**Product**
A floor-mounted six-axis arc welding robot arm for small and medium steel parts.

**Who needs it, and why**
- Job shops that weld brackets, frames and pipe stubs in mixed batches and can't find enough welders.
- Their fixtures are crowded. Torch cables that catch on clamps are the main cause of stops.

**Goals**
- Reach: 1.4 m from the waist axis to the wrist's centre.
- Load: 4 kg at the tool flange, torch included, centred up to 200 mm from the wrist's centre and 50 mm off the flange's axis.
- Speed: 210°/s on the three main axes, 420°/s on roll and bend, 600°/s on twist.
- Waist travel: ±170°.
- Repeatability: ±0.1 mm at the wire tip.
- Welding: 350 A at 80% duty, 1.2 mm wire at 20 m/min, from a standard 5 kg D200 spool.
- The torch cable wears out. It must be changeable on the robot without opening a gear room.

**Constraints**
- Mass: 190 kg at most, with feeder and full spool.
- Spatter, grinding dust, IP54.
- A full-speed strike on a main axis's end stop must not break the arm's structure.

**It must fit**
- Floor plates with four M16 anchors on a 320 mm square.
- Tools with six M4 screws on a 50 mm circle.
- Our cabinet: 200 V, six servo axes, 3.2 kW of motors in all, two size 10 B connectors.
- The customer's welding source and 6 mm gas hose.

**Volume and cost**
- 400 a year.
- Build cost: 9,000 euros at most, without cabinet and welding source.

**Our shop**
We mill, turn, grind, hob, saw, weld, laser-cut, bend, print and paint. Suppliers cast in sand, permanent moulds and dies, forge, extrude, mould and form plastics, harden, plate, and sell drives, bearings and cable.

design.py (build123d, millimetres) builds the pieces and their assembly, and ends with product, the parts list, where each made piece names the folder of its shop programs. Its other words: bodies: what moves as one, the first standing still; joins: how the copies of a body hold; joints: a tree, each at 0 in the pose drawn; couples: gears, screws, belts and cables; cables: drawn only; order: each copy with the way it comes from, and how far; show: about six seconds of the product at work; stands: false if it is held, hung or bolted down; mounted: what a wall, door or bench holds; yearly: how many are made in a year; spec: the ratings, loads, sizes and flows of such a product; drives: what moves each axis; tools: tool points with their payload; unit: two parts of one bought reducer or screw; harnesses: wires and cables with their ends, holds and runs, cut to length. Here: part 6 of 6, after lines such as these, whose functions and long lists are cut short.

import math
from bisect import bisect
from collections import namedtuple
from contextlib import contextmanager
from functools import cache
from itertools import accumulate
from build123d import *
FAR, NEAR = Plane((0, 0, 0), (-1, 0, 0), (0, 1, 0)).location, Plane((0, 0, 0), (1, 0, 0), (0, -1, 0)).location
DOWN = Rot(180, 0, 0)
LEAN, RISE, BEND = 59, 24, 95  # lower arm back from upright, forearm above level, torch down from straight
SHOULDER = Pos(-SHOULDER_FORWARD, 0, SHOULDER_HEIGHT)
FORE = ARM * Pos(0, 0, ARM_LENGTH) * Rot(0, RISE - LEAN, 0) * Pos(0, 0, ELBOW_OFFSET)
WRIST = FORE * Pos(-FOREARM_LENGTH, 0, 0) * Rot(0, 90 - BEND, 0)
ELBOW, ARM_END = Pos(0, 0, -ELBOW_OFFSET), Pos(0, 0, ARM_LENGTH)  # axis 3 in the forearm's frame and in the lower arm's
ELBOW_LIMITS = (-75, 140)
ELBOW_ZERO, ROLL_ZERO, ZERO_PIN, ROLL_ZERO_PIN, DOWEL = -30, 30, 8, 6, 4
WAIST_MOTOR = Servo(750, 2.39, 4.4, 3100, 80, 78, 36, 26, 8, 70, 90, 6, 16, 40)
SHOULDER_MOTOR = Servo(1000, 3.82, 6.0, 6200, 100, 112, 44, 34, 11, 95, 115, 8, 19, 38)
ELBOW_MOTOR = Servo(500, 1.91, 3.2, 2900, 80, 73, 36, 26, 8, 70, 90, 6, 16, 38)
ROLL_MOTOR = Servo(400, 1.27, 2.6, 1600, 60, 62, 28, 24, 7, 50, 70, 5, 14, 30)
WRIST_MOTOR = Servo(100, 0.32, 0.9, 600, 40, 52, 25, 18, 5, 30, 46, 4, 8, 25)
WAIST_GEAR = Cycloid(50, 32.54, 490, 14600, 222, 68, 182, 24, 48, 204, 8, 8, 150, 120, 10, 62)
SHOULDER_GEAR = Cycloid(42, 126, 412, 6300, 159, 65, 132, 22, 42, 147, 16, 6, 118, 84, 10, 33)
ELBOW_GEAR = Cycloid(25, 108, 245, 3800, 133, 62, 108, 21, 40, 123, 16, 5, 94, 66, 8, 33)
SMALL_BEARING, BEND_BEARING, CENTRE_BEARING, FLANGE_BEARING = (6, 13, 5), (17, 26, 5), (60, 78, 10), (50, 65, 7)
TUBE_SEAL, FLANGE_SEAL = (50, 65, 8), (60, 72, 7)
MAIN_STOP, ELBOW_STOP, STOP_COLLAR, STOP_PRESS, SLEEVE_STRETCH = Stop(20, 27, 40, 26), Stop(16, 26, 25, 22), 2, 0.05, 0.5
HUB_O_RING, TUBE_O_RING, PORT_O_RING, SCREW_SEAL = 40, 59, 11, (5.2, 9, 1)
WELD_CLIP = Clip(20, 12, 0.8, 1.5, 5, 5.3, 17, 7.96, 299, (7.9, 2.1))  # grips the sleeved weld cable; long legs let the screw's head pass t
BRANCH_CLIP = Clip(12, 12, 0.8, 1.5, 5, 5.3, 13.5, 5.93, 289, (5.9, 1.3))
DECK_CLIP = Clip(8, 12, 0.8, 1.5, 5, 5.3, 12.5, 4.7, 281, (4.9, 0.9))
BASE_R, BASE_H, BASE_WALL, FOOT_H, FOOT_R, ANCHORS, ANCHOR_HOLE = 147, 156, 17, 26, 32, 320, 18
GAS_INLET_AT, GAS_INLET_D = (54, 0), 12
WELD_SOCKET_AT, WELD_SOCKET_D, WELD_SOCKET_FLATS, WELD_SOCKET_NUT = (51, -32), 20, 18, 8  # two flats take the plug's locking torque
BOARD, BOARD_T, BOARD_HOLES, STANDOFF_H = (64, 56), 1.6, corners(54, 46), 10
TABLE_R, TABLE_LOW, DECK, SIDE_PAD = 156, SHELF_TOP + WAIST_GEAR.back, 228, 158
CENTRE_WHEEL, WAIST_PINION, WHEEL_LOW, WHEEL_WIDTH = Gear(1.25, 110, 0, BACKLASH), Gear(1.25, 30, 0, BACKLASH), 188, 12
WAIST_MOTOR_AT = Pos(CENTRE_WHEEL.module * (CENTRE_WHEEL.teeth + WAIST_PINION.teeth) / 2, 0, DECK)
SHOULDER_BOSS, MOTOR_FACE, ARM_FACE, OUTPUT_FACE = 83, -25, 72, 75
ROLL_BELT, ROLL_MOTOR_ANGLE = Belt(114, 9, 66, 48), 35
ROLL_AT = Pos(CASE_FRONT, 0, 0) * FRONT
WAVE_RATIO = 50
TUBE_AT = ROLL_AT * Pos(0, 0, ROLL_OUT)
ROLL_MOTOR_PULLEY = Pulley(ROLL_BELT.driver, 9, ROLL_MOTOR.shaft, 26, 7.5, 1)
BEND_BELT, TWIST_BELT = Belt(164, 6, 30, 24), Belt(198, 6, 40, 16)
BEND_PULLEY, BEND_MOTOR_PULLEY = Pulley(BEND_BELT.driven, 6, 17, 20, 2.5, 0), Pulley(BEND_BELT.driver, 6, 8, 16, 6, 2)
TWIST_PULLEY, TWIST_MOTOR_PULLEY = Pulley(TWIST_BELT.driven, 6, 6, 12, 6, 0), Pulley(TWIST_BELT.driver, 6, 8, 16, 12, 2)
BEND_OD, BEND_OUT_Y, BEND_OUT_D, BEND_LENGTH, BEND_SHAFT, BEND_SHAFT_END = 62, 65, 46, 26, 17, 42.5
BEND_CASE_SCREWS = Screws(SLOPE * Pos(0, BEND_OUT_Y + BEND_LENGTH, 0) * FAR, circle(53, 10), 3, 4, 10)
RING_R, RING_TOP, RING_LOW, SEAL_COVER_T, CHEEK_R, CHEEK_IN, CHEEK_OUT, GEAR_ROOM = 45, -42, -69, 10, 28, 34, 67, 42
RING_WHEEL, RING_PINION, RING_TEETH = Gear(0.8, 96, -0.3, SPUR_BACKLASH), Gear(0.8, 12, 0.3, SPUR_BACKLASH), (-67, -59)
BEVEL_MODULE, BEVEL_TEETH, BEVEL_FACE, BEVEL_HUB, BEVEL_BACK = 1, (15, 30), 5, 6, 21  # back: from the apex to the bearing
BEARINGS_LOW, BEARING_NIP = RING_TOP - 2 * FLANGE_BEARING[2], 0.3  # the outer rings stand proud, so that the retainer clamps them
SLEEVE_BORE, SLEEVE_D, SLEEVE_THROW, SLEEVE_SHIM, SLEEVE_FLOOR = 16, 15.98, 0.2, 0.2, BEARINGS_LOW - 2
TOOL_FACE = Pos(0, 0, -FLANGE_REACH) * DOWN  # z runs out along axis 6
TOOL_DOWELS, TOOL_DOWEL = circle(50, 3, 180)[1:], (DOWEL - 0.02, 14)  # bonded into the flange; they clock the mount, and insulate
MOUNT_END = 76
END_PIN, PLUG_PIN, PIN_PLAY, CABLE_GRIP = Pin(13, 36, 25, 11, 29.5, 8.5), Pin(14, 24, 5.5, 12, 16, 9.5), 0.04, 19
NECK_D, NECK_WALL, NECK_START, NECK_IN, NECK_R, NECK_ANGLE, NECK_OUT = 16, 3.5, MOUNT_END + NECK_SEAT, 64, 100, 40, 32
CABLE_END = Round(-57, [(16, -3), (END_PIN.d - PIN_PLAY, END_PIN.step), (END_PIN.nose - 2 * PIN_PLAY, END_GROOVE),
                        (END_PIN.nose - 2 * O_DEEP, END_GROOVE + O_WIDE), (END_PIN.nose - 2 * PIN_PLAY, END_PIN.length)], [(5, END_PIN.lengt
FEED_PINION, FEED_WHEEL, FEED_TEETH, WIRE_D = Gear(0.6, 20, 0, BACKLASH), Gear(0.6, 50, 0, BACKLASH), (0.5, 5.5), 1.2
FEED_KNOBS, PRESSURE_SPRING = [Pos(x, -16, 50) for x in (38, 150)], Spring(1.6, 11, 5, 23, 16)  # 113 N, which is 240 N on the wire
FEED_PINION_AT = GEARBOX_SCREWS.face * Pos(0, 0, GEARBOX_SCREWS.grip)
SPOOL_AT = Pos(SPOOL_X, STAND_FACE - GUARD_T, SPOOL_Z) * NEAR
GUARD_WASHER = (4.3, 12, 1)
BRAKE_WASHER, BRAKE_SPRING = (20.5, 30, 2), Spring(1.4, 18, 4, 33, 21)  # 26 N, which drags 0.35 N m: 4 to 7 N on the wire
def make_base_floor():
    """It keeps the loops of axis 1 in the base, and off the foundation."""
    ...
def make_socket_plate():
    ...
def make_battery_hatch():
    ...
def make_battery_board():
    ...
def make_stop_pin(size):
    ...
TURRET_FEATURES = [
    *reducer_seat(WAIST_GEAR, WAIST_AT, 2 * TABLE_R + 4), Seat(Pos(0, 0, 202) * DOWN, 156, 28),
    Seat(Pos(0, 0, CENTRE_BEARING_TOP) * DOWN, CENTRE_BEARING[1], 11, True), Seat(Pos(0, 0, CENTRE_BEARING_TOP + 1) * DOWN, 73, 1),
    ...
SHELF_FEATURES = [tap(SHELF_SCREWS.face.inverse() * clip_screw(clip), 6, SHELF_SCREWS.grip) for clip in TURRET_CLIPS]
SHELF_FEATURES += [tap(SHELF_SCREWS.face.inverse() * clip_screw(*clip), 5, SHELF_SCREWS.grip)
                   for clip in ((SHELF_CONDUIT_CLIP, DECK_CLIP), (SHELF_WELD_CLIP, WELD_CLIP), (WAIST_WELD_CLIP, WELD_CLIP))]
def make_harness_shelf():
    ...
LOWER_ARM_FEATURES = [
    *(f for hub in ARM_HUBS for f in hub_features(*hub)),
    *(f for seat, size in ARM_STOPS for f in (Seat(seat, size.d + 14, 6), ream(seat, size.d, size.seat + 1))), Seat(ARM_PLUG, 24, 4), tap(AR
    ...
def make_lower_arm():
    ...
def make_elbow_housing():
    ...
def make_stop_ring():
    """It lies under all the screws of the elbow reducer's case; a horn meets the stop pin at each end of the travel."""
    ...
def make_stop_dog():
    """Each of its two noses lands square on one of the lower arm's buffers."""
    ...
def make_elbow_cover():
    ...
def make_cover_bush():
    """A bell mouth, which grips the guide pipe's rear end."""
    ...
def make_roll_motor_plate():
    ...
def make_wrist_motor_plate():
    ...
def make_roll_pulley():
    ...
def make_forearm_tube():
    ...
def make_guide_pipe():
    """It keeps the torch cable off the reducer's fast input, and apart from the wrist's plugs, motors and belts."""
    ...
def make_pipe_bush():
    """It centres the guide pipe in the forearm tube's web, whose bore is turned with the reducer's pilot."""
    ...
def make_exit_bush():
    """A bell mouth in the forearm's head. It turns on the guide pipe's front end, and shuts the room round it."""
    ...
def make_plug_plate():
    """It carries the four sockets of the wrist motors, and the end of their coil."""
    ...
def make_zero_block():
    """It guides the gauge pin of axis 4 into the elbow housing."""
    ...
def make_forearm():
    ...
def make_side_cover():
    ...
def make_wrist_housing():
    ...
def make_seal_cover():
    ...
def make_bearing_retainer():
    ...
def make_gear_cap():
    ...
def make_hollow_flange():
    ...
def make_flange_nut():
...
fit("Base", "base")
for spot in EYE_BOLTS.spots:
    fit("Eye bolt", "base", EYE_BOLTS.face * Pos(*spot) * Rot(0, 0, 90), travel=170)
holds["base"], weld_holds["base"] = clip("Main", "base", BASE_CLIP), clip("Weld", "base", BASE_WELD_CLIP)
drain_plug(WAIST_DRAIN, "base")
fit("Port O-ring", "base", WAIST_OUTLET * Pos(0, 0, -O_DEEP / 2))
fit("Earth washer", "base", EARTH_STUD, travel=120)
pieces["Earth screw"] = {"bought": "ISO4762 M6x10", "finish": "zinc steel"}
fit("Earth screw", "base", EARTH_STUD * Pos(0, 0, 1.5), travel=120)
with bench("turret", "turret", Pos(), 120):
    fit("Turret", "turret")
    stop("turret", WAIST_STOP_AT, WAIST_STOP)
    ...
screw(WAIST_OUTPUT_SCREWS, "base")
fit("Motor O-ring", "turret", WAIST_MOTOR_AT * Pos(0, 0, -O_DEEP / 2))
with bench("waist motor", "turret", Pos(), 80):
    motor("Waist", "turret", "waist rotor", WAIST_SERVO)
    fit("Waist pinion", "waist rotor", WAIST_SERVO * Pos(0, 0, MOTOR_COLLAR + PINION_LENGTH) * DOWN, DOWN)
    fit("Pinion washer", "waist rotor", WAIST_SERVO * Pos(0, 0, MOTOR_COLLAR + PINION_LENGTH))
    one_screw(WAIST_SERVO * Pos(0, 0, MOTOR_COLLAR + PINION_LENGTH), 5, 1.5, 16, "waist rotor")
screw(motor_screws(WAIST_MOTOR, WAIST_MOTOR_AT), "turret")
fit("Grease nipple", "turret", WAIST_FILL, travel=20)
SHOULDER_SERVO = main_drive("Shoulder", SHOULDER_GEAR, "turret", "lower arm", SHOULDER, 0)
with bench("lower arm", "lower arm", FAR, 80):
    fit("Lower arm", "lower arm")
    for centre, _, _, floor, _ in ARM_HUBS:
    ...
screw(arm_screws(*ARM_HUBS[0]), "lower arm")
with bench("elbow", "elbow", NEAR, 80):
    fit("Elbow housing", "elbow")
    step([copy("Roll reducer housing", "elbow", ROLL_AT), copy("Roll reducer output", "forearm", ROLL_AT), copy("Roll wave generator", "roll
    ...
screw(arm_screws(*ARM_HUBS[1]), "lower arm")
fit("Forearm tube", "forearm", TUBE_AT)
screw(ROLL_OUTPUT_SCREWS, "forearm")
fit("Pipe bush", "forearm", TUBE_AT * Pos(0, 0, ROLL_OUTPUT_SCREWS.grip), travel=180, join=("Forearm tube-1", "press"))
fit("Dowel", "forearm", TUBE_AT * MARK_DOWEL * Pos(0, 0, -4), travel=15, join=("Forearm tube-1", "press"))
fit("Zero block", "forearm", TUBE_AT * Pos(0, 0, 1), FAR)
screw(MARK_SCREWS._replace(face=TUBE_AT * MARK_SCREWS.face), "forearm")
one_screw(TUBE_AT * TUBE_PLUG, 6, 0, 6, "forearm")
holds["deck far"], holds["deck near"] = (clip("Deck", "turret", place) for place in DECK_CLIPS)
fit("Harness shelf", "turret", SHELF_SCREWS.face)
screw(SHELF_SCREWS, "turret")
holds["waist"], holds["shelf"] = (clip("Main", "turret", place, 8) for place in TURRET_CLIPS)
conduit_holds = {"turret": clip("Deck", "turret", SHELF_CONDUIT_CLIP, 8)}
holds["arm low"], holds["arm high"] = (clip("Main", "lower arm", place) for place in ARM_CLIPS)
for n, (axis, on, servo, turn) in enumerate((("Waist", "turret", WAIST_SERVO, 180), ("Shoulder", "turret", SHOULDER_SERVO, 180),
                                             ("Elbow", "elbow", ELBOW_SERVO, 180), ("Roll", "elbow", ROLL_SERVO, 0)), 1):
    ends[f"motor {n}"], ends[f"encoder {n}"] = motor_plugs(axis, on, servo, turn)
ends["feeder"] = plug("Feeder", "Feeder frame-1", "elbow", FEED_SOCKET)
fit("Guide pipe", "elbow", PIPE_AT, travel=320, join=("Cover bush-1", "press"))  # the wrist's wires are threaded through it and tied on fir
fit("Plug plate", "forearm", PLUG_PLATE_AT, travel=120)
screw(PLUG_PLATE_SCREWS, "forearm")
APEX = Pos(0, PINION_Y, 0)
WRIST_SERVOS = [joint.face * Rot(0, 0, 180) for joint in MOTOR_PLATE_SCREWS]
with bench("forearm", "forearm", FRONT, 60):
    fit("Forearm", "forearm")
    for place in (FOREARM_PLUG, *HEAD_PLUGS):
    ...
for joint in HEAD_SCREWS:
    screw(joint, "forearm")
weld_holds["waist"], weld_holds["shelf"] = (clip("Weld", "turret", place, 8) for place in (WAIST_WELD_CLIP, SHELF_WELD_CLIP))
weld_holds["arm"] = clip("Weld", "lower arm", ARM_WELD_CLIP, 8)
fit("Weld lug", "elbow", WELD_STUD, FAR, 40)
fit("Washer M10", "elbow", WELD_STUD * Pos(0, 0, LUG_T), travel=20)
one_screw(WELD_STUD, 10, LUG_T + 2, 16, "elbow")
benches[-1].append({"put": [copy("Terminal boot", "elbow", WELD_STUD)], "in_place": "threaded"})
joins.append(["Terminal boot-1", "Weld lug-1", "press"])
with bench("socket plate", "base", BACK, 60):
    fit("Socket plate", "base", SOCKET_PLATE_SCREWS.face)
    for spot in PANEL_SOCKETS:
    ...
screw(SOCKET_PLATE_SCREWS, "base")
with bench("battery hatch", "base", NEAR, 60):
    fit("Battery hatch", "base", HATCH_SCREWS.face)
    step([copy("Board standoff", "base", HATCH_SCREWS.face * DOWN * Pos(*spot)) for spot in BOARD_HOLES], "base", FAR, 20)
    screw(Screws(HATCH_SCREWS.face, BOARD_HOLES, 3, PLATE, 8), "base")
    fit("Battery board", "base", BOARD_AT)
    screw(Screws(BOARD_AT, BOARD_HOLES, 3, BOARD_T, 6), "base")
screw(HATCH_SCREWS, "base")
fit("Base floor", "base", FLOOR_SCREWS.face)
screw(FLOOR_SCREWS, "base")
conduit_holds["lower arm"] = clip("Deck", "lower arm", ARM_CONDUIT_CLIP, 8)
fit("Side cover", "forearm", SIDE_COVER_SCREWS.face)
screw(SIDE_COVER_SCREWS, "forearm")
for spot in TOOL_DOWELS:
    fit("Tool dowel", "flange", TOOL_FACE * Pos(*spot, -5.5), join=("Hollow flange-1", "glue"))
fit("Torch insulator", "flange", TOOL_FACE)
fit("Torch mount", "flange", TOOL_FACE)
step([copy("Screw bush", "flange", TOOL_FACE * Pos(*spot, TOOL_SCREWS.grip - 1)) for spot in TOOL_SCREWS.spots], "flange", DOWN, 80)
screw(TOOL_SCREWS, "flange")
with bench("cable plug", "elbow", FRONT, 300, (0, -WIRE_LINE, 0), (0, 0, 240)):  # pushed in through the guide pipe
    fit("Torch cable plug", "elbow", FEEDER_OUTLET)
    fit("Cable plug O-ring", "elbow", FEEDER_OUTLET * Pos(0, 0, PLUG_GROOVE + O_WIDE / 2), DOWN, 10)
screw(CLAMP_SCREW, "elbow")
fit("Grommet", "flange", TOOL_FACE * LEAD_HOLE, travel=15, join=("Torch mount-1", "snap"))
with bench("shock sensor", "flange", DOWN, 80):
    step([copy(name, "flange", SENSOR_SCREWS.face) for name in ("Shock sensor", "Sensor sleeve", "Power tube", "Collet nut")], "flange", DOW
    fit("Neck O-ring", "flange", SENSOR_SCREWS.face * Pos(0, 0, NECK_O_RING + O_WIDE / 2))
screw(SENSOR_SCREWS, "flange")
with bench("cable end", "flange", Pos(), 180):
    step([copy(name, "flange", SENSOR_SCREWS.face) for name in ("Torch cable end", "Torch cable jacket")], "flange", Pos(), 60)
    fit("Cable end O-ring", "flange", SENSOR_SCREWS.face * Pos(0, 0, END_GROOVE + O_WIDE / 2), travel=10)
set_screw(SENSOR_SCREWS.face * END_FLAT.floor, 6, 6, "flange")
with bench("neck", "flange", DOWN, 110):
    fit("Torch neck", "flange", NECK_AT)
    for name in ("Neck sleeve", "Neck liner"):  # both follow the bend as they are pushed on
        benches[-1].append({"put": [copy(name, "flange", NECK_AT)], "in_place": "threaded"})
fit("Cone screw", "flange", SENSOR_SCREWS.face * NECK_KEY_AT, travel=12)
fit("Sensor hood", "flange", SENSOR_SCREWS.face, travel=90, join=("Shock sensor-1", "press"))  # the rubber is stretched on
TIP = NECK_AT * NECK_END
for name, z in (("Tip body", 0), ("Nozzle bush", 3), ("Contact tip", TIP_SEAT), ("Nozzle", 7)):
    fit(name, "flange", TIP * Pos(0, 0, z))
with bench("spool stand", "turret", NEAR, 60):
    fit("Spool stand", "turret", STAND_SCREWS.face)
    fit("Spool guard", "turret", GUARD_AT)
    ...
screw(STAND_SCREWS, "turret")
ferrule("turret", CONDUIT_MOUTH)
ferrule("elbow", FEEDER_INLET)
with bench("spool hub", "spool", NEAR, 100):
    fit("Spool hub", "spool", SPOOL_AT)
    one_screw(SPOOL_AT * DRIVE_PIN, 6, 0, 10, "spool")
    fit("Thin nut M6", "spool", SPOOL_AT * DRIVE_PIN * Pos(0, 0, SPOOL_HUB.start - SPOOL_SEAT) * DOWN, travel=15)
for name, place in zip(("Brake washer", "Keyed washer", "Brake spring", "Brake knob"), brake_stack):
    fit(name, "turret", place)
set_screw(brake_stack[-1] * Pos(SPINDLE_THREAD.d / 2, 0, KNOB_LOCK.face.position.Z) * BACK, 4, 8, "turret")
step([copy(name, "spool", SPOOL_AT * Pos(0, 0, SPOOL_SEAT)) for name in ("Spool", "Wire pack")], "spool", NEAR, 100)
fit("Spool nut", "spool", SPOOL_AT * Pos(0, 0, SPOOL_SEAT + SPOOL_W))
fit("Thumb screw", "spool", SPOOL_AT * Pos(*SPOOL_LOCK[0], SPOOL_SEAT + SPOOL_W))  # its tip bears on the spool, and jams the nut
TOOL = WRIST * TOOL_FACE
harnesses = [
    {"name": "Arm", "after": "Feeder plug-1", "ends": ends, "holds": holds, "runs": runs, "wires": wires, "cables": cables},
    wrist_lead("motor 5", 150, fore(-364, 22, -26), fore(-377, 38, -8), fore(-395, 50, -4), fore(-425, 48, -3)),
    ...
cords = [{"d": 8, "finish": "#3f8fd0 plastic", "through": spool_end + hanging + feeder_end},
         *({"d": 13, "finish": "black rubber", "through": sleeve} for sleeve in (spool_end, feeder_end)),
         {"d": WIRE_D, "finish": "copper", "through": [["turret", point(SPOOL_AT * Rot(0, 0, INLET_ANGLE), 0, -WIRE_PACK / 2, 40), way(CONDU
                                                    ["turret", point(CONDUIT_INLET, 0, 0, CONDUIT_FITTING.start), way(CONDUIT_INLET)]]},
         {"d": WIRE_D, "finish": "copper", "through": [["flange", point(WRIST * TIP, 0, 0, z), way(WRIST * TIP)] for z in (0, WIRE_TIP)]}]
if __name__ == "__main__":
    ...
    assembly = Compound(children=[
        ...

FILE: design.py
        places["Shoulder reducer carrier"][0] * make_reducer_carrier(SHOULDER_GEAR),  # Shoulder reducer carrier-1
        places["Shoulder motor stator"][0] * make_motor_stator(SHOULDER_MOTOR),  # Shoulder motor stator-1
        places["Shoulder motor rotor"][0] * make_motor_rotor(SHOULDER_MOTOR),  # Shoulder motor rotor-1
        places["Shoulder motor brake"][0] * make_motor_brake(SHOULDER_MOTOR),  # Shoulder motor brake-1
        places["Shoulder motor encoder"][0] * make_motor_encoder(SHOULDER_MOTOR),  # Shoulder motor encoder-1
        places["Shoulder input gear"][0] * make_input_gear(SHOULDER_MOTOR),  # Shoulder input gear-1
        places["Lower arm"][0] * make_lower_arm(),  # Lower arm-1
        *[place * make_o_ring(HUB_O_RING) for place in places["Hub O-ring"]],  # Hub O-ring
        places["Elbow stop pin"][0] * make_stop_pin(ELBOW_STOP),  # Elbow stop pin-1
        places["Elbow stop sleeve"][0] * make_stop_sleeve(ELBOW_STOP),  # Elbow stop sleeve-1
        *[place * make_buffer() for place in places["Stop buffer"]],  # Stop buffer
        places["Elbow housing"][0] * make_elbow_housing(),  # Elbow housing-1
        places["Roll reducer housing"][0] * make_roll_reducer_housing(),  # Roll reducer housing-1
        places["Roll reducer output"][0] * make_roll_reducer_output(),  # Roll reducer output-1
        places["Roll wave generator"][0] * make_roll_wave_generator(),  # Roll wave generator-1
        places["Roll pulley"][0] * make_roll_pulley(),  # Roll pulley-1
        places["Roll belt"][0] * make_belt(ROLL_BELT),  # Roll belt-1
        places["Elbow cover"][0] * make_elbow_cover(),  # Elbow cover-1
        places["Cover bush"][0] * make_cover_bush(),  # Cover bush-1
        places["Roll motor stator"][0] * make_motor_stator(ROLL_MOTOR),  # Roll motor stator-1
        places["Roll motor rotor"][0] * make_motor_rotor(ROLL_MOTOR),  # Roll motor rotor-1
        places["Roll motor brake"][0] * make_motor_brake(ROLL_MOTOR),  # Roll motor brake-1
        places["Roll motor encoder"][0] * make_motor_encoder(ROLL_MOTOR),  # Roll motor encoder-1
        places["Roll motor plate"][0] * make_roll_motor_plate(),  # Roll motor plate-1
        places["Roll motor pulley"][0] * make_pulley(ROLL_MOTOR_PULLEY),  # Roll motor pulley-1
        places["Window plug"][0] * make_window_plug(),  # Window plug-1
        *[place * make_clip_band(WELD_CLIP) for place in places["Weld clip band"]],  # Weld clip band
        *[place * make_clip_liner(WELD_CLIP) for place in places["Weld clip liner"]],  # Weld clip liner
        places["Feeder bracket"][0] * make_feeder_bracket(),  # Feeder bracket-1
        places["Gas valve"][0] * make_gas_valve(),  # Gas valve-1
        *[place * make_clip_band(BRANCH_CLIP) for place in places["Branch clip band"]],  # Branch clip band
        *[place * make_clip_liner(BRANCH_CLIP) for place in places["Branch clip liner"]],  # Branch clip liner
        places["Feeder insulator"][0] * make_feeder_insulator(),  # Feeder insulator-1
        places["Feeder frame"][0] * make_feeder_frame(),  # Feeder frame-1
        places["Feeder power block"][0] * make_feeder_power_block(),  # Feeder power block-1
        places["Power block jacket"][0] * make_power_block_jacket(),  # Power block jacket-1
        places["Pressure arm"][0] * make_pressure_arm(),  # Pressure arm-1
        places["Roll rocker"][0] * make_roll_rocker(),  # Roll rocker-1
        places["Feeder gearbox"][0] * make_feeder_gearbox(),  # Feeder gearbox-1
        places["Feeder motor"][0] * make_feeder_motor(),  # Feeder motor-1
        places["Feed pinion"][0] * make_feed_pinion(),  # Feed pinion-1
        places["Feed shaft sleeve"][0] * make_shaft_sleeve(),  # Feed shaft sleeve-1
        *[place * make_feed_roll() for place in places["Feed roll"]],  # Feed roll
        *[place * make_roll_bush() for place in places["Roll bush"]],  # Roll bush
        *[place * make_shoulder_screw() for place in places["Roll axle"]],  # Roll axle
        places["Feed roll cover"][0] * make_feed_roll_cover(),  # Feed roll cover-1
        places["Feeder guard"][0] * make_feeder_guard(),  # Feeder guard-1
        places["Straightener"][0] * make_straightener(),  # Straightener-1
        places["Pressure spring"][0] * make_spring(PRESSURE_SPRING),  # Pressure spring-1
        places["Nut M5"][0] * make_nut(5, 8, 4.7),  # Nut M5-1
        *[place * make_feeder_knob() for place in places["Feeder knob"]],  # Feeder knob
        places["Torch cable plug"][0] * make_cable_plug(),  # Torch cable plug-1
        places["Cable plug O-ring"][0] * make_o_ring(PLUG_PIN.o_ring),  # Cable plug O-ring-1
        *[place * make_washer(10.5, 20, 2) for place in places["Washer M10"]],  # Washer M10
        places["Elbow O-ring"][0] * make_o_ring(ELBOW_GEAR.body),  # Elbow O-ring-1
        places["Elbow reducer case"][0] * make_reducer_case(ELBOW_GEAR),  # Elbow reducer case-1
        places["Elbow reducer carrier"][0] * make_reducer_carrier(ELBOW_GEAR),  # Elbow reducer carrier-1
        places["Stop ring"][0] * make_stop_ring(),  # Stop ring-1
        places["Elbow motor stator"][0] * make_motor_stator(ELBOW_MOTOR),  # Elbow motor stator-1
        places["Elbow motor rotor"][0] * make_motor_rotor(ELBOW_MOTOR),  # Elbow motor rotor-1
        places["Elbow motor brake"][0] * make_motor_brake(ELBOW_MOTOR),  # Elbow motor brake-1
        places["Elbow motor encoder"][0] * make_motor_encoder(ELBOW_MOTOR),  # Elbow motor encoder-1
        places["Elbow input gear"][0] * make_input_gear(ELBOW_MOTOR),  # Elbow input gear-1
        places["Stop dog"][0] * make_stop_dog(),  # Stop dog-1
        places["Forearm tube"][0] * make_forearm_tube(),  # Forearm tube-1
        places["Plug plate"][0] * make_plug_plate(),  # Plug plate-1
        places["Exit bush"][0] * make_exit_bush(),  # Exit bush-1
        places["Guide pipe"][0] * make_guide_pipe(),  # Guide pipe-1
        places["Pipe bush"][0] * make_pipe_bush(),  # Pipe bush-1
        *[place * make_dowel(DOWEL, 8) for place in places["Dowel"]],  # Dowel
        places["Zero block"][0] * make_zero_block(),  # Zero block-1
        *[place * make_clip_band(DECK_CLIP) for place in places["Deck clip band"]],  # Deck clip band
        *[place * make_clip_liner(DECK_CLIP) for place in places["Deck clip liner"]],  # Deck clip liner
        places["Harness shelf"][0] * make_harness_shelf(),  # Harness shelf-1
        *[place * make_plug("Motor") for place in places["Motor plug"]],  # Motor plug
        *[place * make_plug("Encoder") for place in places["Encoder plug"]],  # Encoder plug
        places["Feeder plug"][0] * make_plug("Feeder"),  # Feeder plug-1
        places["Forearm"][0] * make_forearm(),  # Forearm-1
        places["Bend reducer housing"][0] * make_bend_reducer_housing(),  # Bend reducer housing-1
        places["Bend reducer output"][0] * make_bend_reducer_output(),  # Bend reducer output-1
        places["Bend wave generator"][0] * make_bend_wave_generator(),  # Bend wave generator-1
        *[place * make_sealed_bearing(BEND_BEARING, inner=False) for place in places["Bend bearing outer ring"]],  # Bend bearing outer ring
        *[place * make_sealed_bearing(BEND_BEARING, inner=True) for place in places["Bend bearing inner ring"]],  # Bend bearing inner ring
        *[place * make_sealed_bearing(SMALL_BEARING, inner=False) for place in places["Shaft bearing outer ring"]],  # Shaft bearing outer ring
        *[place * make_sealed_bearing(SMALL_BEARING, inner=True) for place in places["Shaft bearing inner ring"]],  # Shaft bearing inner ring
        places["Bend pulley"][0] * make_pulley(BEND_PULLEY),  # Bend pulley-1
        places["Wrist housing"][0] * make_wrist_housing(),  # Wrist housing-1
        *[place * make_thin_bearing(FLANGE_BEARING, "outer ring", angular=True) for place in places["Flange bearing outer ring"]],  # Flange bearing outer ring
        *[place * make_thin_bearing(FLANGE_BEARING, "inner ring") for place in places["Flange bearing inner ring"]],  # Flange bearing inner ring
        *[place * make_thin_bearing(FLANGE_BEARING, "balls") for place in places["Flange bearing balls"]],  # Flange bearing balls
        places["Bearing retainer"][0] * make_bearing_retainer(),  # Bearing retainer-1
        places["Twist shaft"][0] * make_twist_shaft(),  # Twist shaft-1
        places["Bevel pinion"][0] * make_bevel_gear(*BEVEL_TEETH, 0.25),  # Bevel pinion-1
        *[place * make_spring_pin() for place in places["Spring pin"]],  # Spring pin
        *[place * make_washer(6.05, 8, 1) for place in places["Shim ring"]],  # Shim ring
        places["Bevel wheel"][0] * make_bevel_gear(*BEVEL_TEETH[::-1], 0.75),  # Bevel wheel-1
        places["Pinion sleeve"][0] * make_pinion_sleeve(),  # Pinion sleeve-1
        places["Pinion shaft"][0] * make_pinion_shaft(),  # Pinion shaft-1
        places["Sleeve shim"][0] * make_washer(SLEEVE_BORE + 0.1, 22, SLEEVE_SHIM),  # Sleeve shim-1
        places["Hollow flange"][0] * make_hollow_flange(),  # Hollow flange-1
        places["Flange nut"][0] * make_flange_nut(),  # Flange nut-1
        places["Clamp washer"][0] * make_washer(3.2, 9, 0.8),  # Clamp washer-1
        places["Seal cover"][0] * make_seal_cover(),  # Seal cover-1
        places["Flange seal"][0] * make_lip_seal(*FLANGE_SEAL),  # Flange seal-1
        places["Cable bush"][0] * make_cable_bush(),  # Cable bush-1
        places["Gear cap"][0] * make_gear_cap(),  # Gear cap-1
        places["Twist pulley"][0] * make_pulley(TWIST_PULLEY),  # Twist pulley-1
        *[place * make_motor_stator(WRIST_MOTOR) for place in places["Wrist motor stator"]],  # Wrist motor stator
        *[place * make_motor_rotor(WRIST_MOTOR) for place in places["Wrist motor rotor"]],  # Wrist motor rotor

        *[place * make_motor_brake(WRIST_MOTOR) for place in places["Wrist motor brake"]],  # Wrist motor brake
        *[place * make_motor_encoder(WRIST_MOTOR) for place in places["Wrist motor encoder"]],  # Wrist motor encoder
        *[place * make_wrist_motor_plate() for place in places["Wrist motor plate"]],  # Wrist motor plate
        places["Bend motor pulley"][0] * make_pulley(BEND_MOTOR_PULLEY),  # Bend motor pulley-1
        places["Bend belt"][0] * make_belt(BEND_BELT),  # Bend belt-1
        places["Twist motor pulley"][0] * make_pulley(TWIST_MOTOR_PULLEY),  # Twist motor pulley-1
        places["Twist belt"][0] * make_belt(TWIST_BELT),  # Twist belt-1
        places["Socket plate"][0] * make_socket_plate(),  # Socket plate-1
        *[place * make_socket_housing() for place in places["Socket housing"]],  # Socket housing
        *[place * make_socket_insert() for place in places["Socket insert"]],  # Socket insert
        places["Gas inlet"][0] * make_gas_inlet(),  # Gas inlet-1
        places["Gas inlet nut"][0] * make_nut(GAS_INLET_D, 17, 4),  # Gas inlet nut-1
        places["Battery hatch"][0] * make_battery_hatch(),  # Battery hatch-1
        *[place * make_nut(3, 5.5, STANDOFF_H) for place in places["Board standoff"]],  # Board standoff
        places["Battery board"][0] * make_battery_board(),  # Battery board-1
        places["Base floor"][0] * make_base_floor(),  # Base floor-1
        places["Weld socket"][0] * make_weld_socket(),  # Weld socket-1
        places["Weld socket nut"][0] * make_nut(WELD_SOCKET_D, 24, WELD_SOCKET_NUT),  # Weld socket nut-1
        places["Weld lug"][0] * make_weld_lug(),  # Weld lug-1
        places["Terminal boot"][0] * make_terminal_boot(),  # Terminal boot-1
        places["Side cover"][0] * make_side_cover(),  # Side cover-1
        *[place * make_dowel(*TOOL_DOWEL) for place in places["Tool dowel"]],  # Tool dowel
        places["Torch insulator"][0] * make_torch_insulator(),  # Torch insulator-1
        places["Torch mount"][0] * make_torch_mount(),  # Torch mount-1
        *[place * make_screw_bush() for place in places["Screw bush"]],  # Screw bush
        places["Grommet"][0] * make_grommet(),  # Grommet-1
        places["Shock sensor"][0] * make_shock_sensor(),  # Shock sensor-1
        places["Sensor sleeve"][0] * make_sensor_sleeve(),  # Sensor sleeve-1
        places["Power tube"][0] * make_power_tube(),  # Power tube-1
        places["Collet nut"][0] * make_collet_nut(),  # Collet nut-1
        places["Neck O-ring"][0] * make_o_ring(NECK_D),  # Neck O-ring-1
        places["Torch cable end"][0] * make_cable_end(),  # Torch cable end-1
        places["Torch cable jacket"][0] * make_cable_jacket(),  # Torch cable jacket-1
        places["Cable end O-ring"][0] * make_o_ring(END_PIN.o_ring),  # Cable end O-ring-1
        places["Torch neck"][0] * make_torch_neck(),  # Torch neck-1
        places["Neck sleeve"][0] * make_neck_sleeve(),  # Neck sleeve-1
        places["Neck liner"][0] * make_neck_liner(),  # Neck liner-1
        places["Cone screw"][0] * make_cone_screw(),  # Cone screw-1
        places["Sensor hood"][0] * make_sensor_hood(),  # Sensor hood-1
        places["Tip body"][0] * make_tip_body(),  # Tip body-1
        places["Nozzle bush"][0] * make_nozzle_bush(),  # Nozzle bush-1
        places["Contact tip"][0] * make_contact_tip(),  # Contact tip-1
        places["Nozzle"][0] * make_nozzle(),  # Nozzle-1
        places["Spool stand"][0] * make_spool_stand(),  # Spool stand-1
        places["Spool guard"][0] * make_spool_guard(),  # Spool guard-1
        *[place * make_washer(*GUARD_WASHER) for place in places["Guard washer"]],  # Guard washer
        places["Spool spindle"][0] * make_spool_spindle(),  # Spool spindle-1
        places["Conduit holder"][0] * make_conduit_holder(),  # Conduit holder-1
        places["Conduit fitting"][0] * make_conduit_fitting(),  # Conduit fitting-1
        places["Nut M10"][0] * make_nut(10, 16, 8.4),  # Nut M10-1
        *[place * make_ferrule() for place in places["Conduit ferrule"]],  # Conduit ferrule
        places["Spool hub"][0] * make_spool_hub(),  # Spool hub-1
        places["Thin nut M6"][0] * make_nut(6, 10, 3),  # Thin nut M6-1
        places["Brake washer"][0] * make_washer(*BRAKE_WASHER),  # Brake washer-1
        places["Keyed washer"][0] * make_keyed_washer(),  # Keyed washer-1
        places["Brake spring"][0] * make_spring(BRAKE_SPRING),  # Brake spring-1
        places["Brake knob"][0] * make_brake_knob(),  # Brake knob-1
        places["Spool"][0] * make_spool(),  # Spool-1
        places["Wire pack"][0] * make_wire_pack(),  # Wire pack-1
        places["Spool nut"][0] * make_spool_nut(),  # Spool nut-1
        places["Thumb screw"][0] * make_thumb_screw(),  # Thumb screw-1
        *[place * make_cap_screw(6, 10) for place in places["Cap screw M6x10"]],  # Cap screw M6x10
        *[place * make_cap_screw(8, 40) for place in places["Cap screw M8x40"]],  # Cap screw M8x40
        *[place * make_cap_screw(4, 10) for place in places["Cap screw M4x10"]],  # Cap screw M4x10
        *[place * make_cap_screw(10, 40) for place in places["Cap screw M10x40"]],  # Cap screw M10x40
        *[place * make_cap_screw(5, 16) for place in places["Cap screw M5x16"]],  # Cap screw M5x16
        *[place * make_cap_screw(6, 20) for place in places["Cap screw M6x20"]],  # Cap screw M6x20
        *[place * make_cap_screw(6, 6) for place in places["Cap screw M6x6"]],  # Cap screw M6x6
        *[place * make_cap_screw(6, 30) for place in places["Cap screw M6x30"]],  # Cap screw M6x30
        *[place * make_cap_screw(5, 30) for place in places["Cap screw M5x30"]],  # Cap screw M5x30
        *[place * make_cap_screw(8, 25) for place in places["Cap screw M8x25"]],  # Cap screw M8x25
        *[place * make_cap_screw(10, 35) for place in places["Cap screw M10x35"]],  # Cap screw M10x35
        *[place * make_cap_screw(5, 20) for place in places["Cap screw M5x20"]],  # Cap screw M5x20
        *[place * make_cap_screw(5, 12) for place in places["Cap screw M5x12"]],  # Cap screw M5x12
        *[place * make_set_screw(3, 4) for place in places["Set screw M3x4"]],  # Set screw M3x4
        *[place * make_cap_screw(5, 14) for place in places["Cap screw M5x14"]],  # Cap screw M5x14
        *[place * make_cap_screw(5, 10) for place in places["Cap screw M5x10"]],  # Cap screw M5x10
        *[place * make_cap_screw(6, 14) for place in places["Cap screw M6x14"]],  # Cap screw M6x14
        *[place * make_cap_screw(5, 8) for place in places["Cap screw M5x8"]],  # Cap screw M5x8
        *[place * make_cap_screw(5, 25) for place in places["Cap screw M5x25"]],  # Cap screw M5x25
        *[place * make_cap_screw(3, 16) for place in places["Cap screw M3x16"]],  # Cap screw M3x16
        *[place * make_cap_screw(4, 30) for place in places["Cap screw M4x30"]],  # Cap screw M4x30
        *[place * make_cap_screw(4, 16) for place in places["Cap screw M4x16"]],  # Cap screw M4x16
        *[place * make_cap_screw(4, 35) for place in places["Cap screw M4x35"]],  # Cap screw M4x35
        *[place * make_cap_screw(10, 20) for place in places["Cap screw M10x20"]],  # Cap screw M10x20
        *[place * make_cap_screw(5, 40) for place in places["Cap screw M5x40"]],  # Cap screw M5x40
        *[place * make_cap_screw(8, 35) for place in places["Cap screw M8x35"]],  # Cap screw M8x35
        *[place * make_cap_screw(8, 30) for place in places["Cap screw M8x30"]],  # Cap screw M8x30
        *[place * make_cap_screw(6, 16) for place in places["Cap screw M6x16"]],  # Cap screw M6x16
        *[place * make_cap_screw(6, 8) for place in places["Cap screw M6x8"]],  # Cap screw M6x8
        *[place * make_cap_screw(2.5, 20) for place in places["Cap screw M2.5x20"]],  # Cap screw M2.5x20
        *[place * make_cap_screw(2.5, 16) for place in places["Cap screw M2.5x16"]],  # Cap screw M2.5x16
        *[place * make_cap_screw(3, 10) for place in places["Cap screw M3x10"]],  # Cap screw M3x10
        *[place * make_cap_screw(3, 8) for place in places["Cap screw M3x8"]],  # Cap screw M3x8
        *[place * make_cap_screw(3, 12) for place in places["Cap screw M3x12"]],  # Cap screw M3x12
        places["Set screw M4x10"][0] * make_set_screw(4, 10),  # Set screw M4x10-1
        *[place * make_cap_screw(4, 12) for place in places["Cap screw M4x12"]],  # Cap screw M4x12
        *[place * make_cap_screw(4, 8) for place in places["Cap screw M4x8"]],  # Cap screw M4x8
        places["Cap screw M4x6"][0] * make_cap_screw(4, 6),  # Cap screw M4x6-1
        *[place * make_cap_screw(3, 6) for place in places["Cap screw M3x6"]],  # Cap screw M3x6
        places["Cap screw M10x16"][0] * make_cap_screw(10, 16),  # Cap screw M10x16-1
        *[place * make_cap_screw(3, 20) for place in places["Cap screw M3x20"]],  # Cap screw M3x20
        *[place * make_cap_screw(8, 20) for place in places["Cap screw M8x20"]],  # Cap screw M8x20
        *[place * make_set_screw(4, 5) for place in places["Set screw M4x5"]],  # Set screw M4x5
        places["Set screw M4x8"][0] * make_set_screw(4, 8),  # Set screw M4x8-1
        places["Set screw M6x6"][0] * make_set_screw(6, 6),  # Set screw M6x6-1
        *[place * make_cap_screw(10, 12) for place in places["Cap screw M10x12"]],  # Cap screw M10x12
        *[place * make_cap_screw(3, 14) for place in places["Cap screw M3x14"]],  # Cap screw M3x14
    ])


def hinge(name, on, moves, place, limits=None, **words):
    return {"name": name, "type": "hinge", "on": on, "moves": moves, "at": point(place), "axis": way(place), **({"range": limits} if limits else {}), **words}


def drive(joint, servo, copy_of, ratio, efficiency, most, speed, **words):
    """The motor's torque through its gearing, but no more than the reducer's rated and peak torque."""
    kind, n = copy_of
    rated = servo.torque * ratio * efficiency
    return {"joint": joint, "by": [f"{kind} motor stator-{n}", f"{kind} motor rotor-{n}"], "rated": round(min(rated, most[0]), 1),
            "peak": round(min(3 * rated, most[1])), "speed": speed, "brake": True, **words}


def pose(angles, seconds, **words):
    return {"move": dict(zip(("waist", "shoulder", "elbow", "roll", "bend", "twist", "feed", "spool"), angles)), "seconds": seconds, **words}


def fed(wire):
    """The angles of feed pinion and spool when this much wire has gone out."""
    return [round(math.degrees(2 * wire / d)) for d in (FEED_PINION.module * FEED_PINION.teeth, WIRE_PACK)]


OVER_PIPE, OFF_PIPE, WIRE_STEP = (34, -64, 11, -16, 33, -76), (11, -40, -14, 7, 45, 156), 50
PIPE_SEAM = [(34.1, -72.6, 3.8, -13.8, 48.3, -76.3), (31.5, -84.3, 19.3, -10.5, 40.3, -52.1), (26.2, -93.3, 32.6, -6.3, 33.2, -30.4),
             (19.6, -98.2, 40.4, -2, 29, -9.5), (12.6, -98, 40, 2.4, 29.2, 11.4), (6.1, -92.6, 31.5, 6.7, 33.8, 32.4),
             (0.9, -83.3, 17.9, 10.8, 41, 54.2), (-1.3, -71.5, 2.3, 14, 49, 78.8), (1.3, -58.9, -11.6, 13.6, 56, 111), (10.6, -49.7, -20.1, 5.8, 60.1, 156.1)]
WAIST_SPUR, TWIST_SPUR, TWIST_BEVEL = CENTRE_WHEEL.teeth / WAIST_PINION.teeth, RING_WHEEL.teeth / RING_PINION.teeth, BEVEL_TEETH[1] / BEVEL_TEETH[0]
product = {
    "name": "Six-axis arc welding robot",
    "yearly": 400,
    "pieces": pieces,
    "bodies": bodies,
    "joins": joins,

    "joints": [
        hinge("waist", "base", "turret", Pos(0, 0, TABLE_LOW), [-170, 170]),
        hinge("shoulder", "turret", "lower arm", SHOULDER * Pos(0, OUTPUT_FACE, 0) * FAR, [-155 - LEAN, 90 - LEAN]),
        hinge("elbow", "lower arm", "elbow", FORE * ELBOW * Pos(0, OUTPUT_FACE, 0) * FAR, [limit + LEAN - RISE for limit in ELBOW_LIMITS]),
        hinge("roll", "elbow", "forearm", FORE * TUBE_AT, [-155, 155]),
        hinge("bend", "forearm", "wrist", WRIST * Pos(0, BEND_OUT_Y, 0) * FAR, [BEND - 135, BEND + 135]),
        hinge("twist", "wrist", "flange", WRIST * Pos(0, 0, BEARINGS_LOW) * DOWN, [-205, 205]),
        hinge("waist gear", "turret", "waist gear", Pos(0, 0, WHEEL_LOW)),
        hinge("waist rotor", "turret", "waist rotor", WAIST_MOTOR_AT),
        hinge("shoulder rotor", "turret", "shoulder rotor", SHOULDER_SERVO),
        hinge("elbow rotor", "elbow", "elbow rotor", FORE * ELBOW_SERVO),
        hinge("roll input", "elbow", "roll input", FORE * ROLL_AT),
        hinge("roll rotor", "elbow", "roll rotor", FORE * ROLL_SERVO),
        hinge("bend input", "forearm", "bend input", FORE * BEND_CASE_SCREWS.face),
        hinge("bend rotor", "forearm", "bend rotor", FORE * WRIST_SERVOS[0]),
        hinge("twist pinion", "wrist", "twist pinion", WRIST * APEX * Pos(0, 0, RING_TOP) * DOWN),
        hinge("twist shaft", "wrist", "twist shaft", WRIST * Pos(0, BEND_OUT_Y, 0) * FAR),
        hinge("twist rotor", "forearm", "twist rotor", FORE * WRIST_SERVOS[1]),
        hinge("feed", "elbow", "feed pinion", FORE * FEED_PINION_AT),
        *(hinge(name, "elbow", name, FORE * place) for name, place in FEED_ROLLS.items()),
        hinge("spool", "turret", "spool", SPOOL_AT, holds_by=["Brake washer-1", "Spool hub-1"])],
    "couples": [
        {"follows": "waist gear", "drive": "waist", "ratio": WAIST_GEAR.ratio, "between": ["Waist input gear-1", "Waist reducer carrier-1"], "unit": True},
        {"follows": "waist rotor", "drive": "waist gear", "ratio": -WAIST_SPUR, "between": ["Waist pinion-1", "Waist input gear-1"]},
        {"follows": "shoulder rotor", "drive": "shoulder", "ratio": SHOULDER_GEAR.ratio, "between": ["Shoulder input gear-1", "Shoulder reducer carrier-1"],
         "unit": True},
        {"follows": "elbow rotor", "drive": "elbow", "ratio": -ELBOW_GEAR.ratio, "between": ["Elbow input gear-1", "Elbow reducer carrier-1"], "unit": True},
        {"follows": "roll input", "drive": "roll", "ratio": -WAVE_RATIO, "between": ["Roll wave generator-1", "Roll reducer output-1"], "unit": True},
        {"follows": "roll rotor", "drive": "roll input", "between": ["Roll motor pulley-1", "Roll pulley-1"], "belt": "Roll belt-1"},
        {"follows": "bend input", "drive": "bend", "ratio": -WAVE_RATIO, "between": ["Bend wave generator-1", "Bend reducer output-1"], "unit": True},
        {"follows": "bend rotor", "drive": "bend input", "between": ["Bend motor pulley-1", "Bend pulley-1"], "belt": "Bend belt-1"},
        {"follows": "twist pinion", "drive": "twist", "ratio": -TWIST_SPUR, "between": ["Pinion shaft-1", "Hollow flange-1"]},
        {"follows": "twist shaft", "drive": "twist pinion", "ratio": -TWIST_BEVEL, "between": ["Bevel pinion-1", "Bevel wheel-1"]},
        {"follows": "twist rotor", "drive": "twist shaft", "between": ["Twist motor pulley-1", "Twist pulley-1"], "belt": "Twist belt-1"},
        *(couple for n, pair in enumerate(("front", "rear"), 1) for couple in (
            {"follows": f"{pair} lower roll", "drive": "feed", "ratio": -FEED_PINION.teeth / FEED_WHEEL.teeth, "between": [f"Feed roll-{n}", "Feed pinion-1"]},
            {"follows": f"{pair} upper roll", "drive": f"{pair} lower roll", "ratio": -1, "between": [f"Feed roll-{n + 2}", f"Feed roll-{n}"]}))],
    "drives": [
        drive("waist", WAIST_MOTOR, ("Waist", 1), WAIST_GEAR.ratio * WAIST_SPUR, 0.8, (WAIST_GEAR.torque, 2.5 * WAIST_GEAR.torque), 210),
        drive("shoulder", SHOULDER_MOTOR, ("Shoulder", 1), SHOULDER_GEAR.ratio, 0.85, (SHOULDER_GEAR.torque, 2.5 * SHOULDER_GEAR.torque), 210),
        drive("elbow", ELBOW_MOTOR, ("Elbow", 1), ELBOW_GEAR.ratio, 0.87, (ELBOW_GEAR.torque, 2.5 * ELBOW_GEAR.torque), 210),
        drive("roll", ROLL_MOTOR, ("Roll", 1), WAVE_RATIO * ROLL_BELT.driven / ROLL_BELT.driver, 0.45, (76, 216), 420),  # the sealed input takes 0.85 N m
        drive("bend", WRIST_MOTOR, ("Wrist", 1), WAVE_RATIO * BEND_BELT.driven / BEND_BELT.driver, 0.7, (11, 23), 420),
        drive("twist", WRIST_MOTOR, ("Wrist", 2), TWIST_SPUR * TWIST_BEVEL * TWIST_BELT.driven / TWIST_BELT.driver, 0.85, (6, 12), 600, **{"with": "bend"}),
        {"joint": "feed", "by": ["Feeder gearbox-1", "Feed pinion-1"], "rated": 0.83, "peak": 1.6, "speed": 3300}],  # 20 m of wire a minute
    "tools": [{"on": "Hollow flange-1", "at": point(WRIST * TOOL_FACE), "payload_kg": 4}],
    "order": benches[0],
    "harnesses": harnesses,
    "cables": cords,
    "show": [pose(OVER_PIPE, 1.2), pose(PIPE_SEAM[0], 0.4),
             *(pose([*angles, *fed(k * WIRE_STEP)], 0.35, steady=True) for k, angles in enumerate(PIPE_SEAM[1:], 1)), pose(OFF_PIPE, 0.4), pose([0] * 6, 1.2)],
    "stands": False,
    "mounted": ["Base-1"],
    "spec": {"grams": 170000, "volts": 200, "watts": sum(servo.watts for servo in (*MOTORS.values(), WRIST_MOTOR)),
             "mates": [["Hollow flange-1", "PCD 50"], ["Base-1", f"holes {ANCHORS}"]],
             "loads": [{"on": "Feeder bracket-1", "newtons": 100}],
             "flows": [{"of": "argon", "bar": 0.2, "in": point(TOOL, 0, 0, MOUNT_END + CABLE_END.start + 2), "out": point(WRIST * TIP, 5.5, 0, 55),
                        "bore": 2},
                       {"of": "argon", "bar": 0.2, "in": point(FORE * FEEDER_GAS, 0, 0, -2), "out": point(FORE * FEEDER_OUTLET, 0, 0, 14), "bore": 2}]},
}
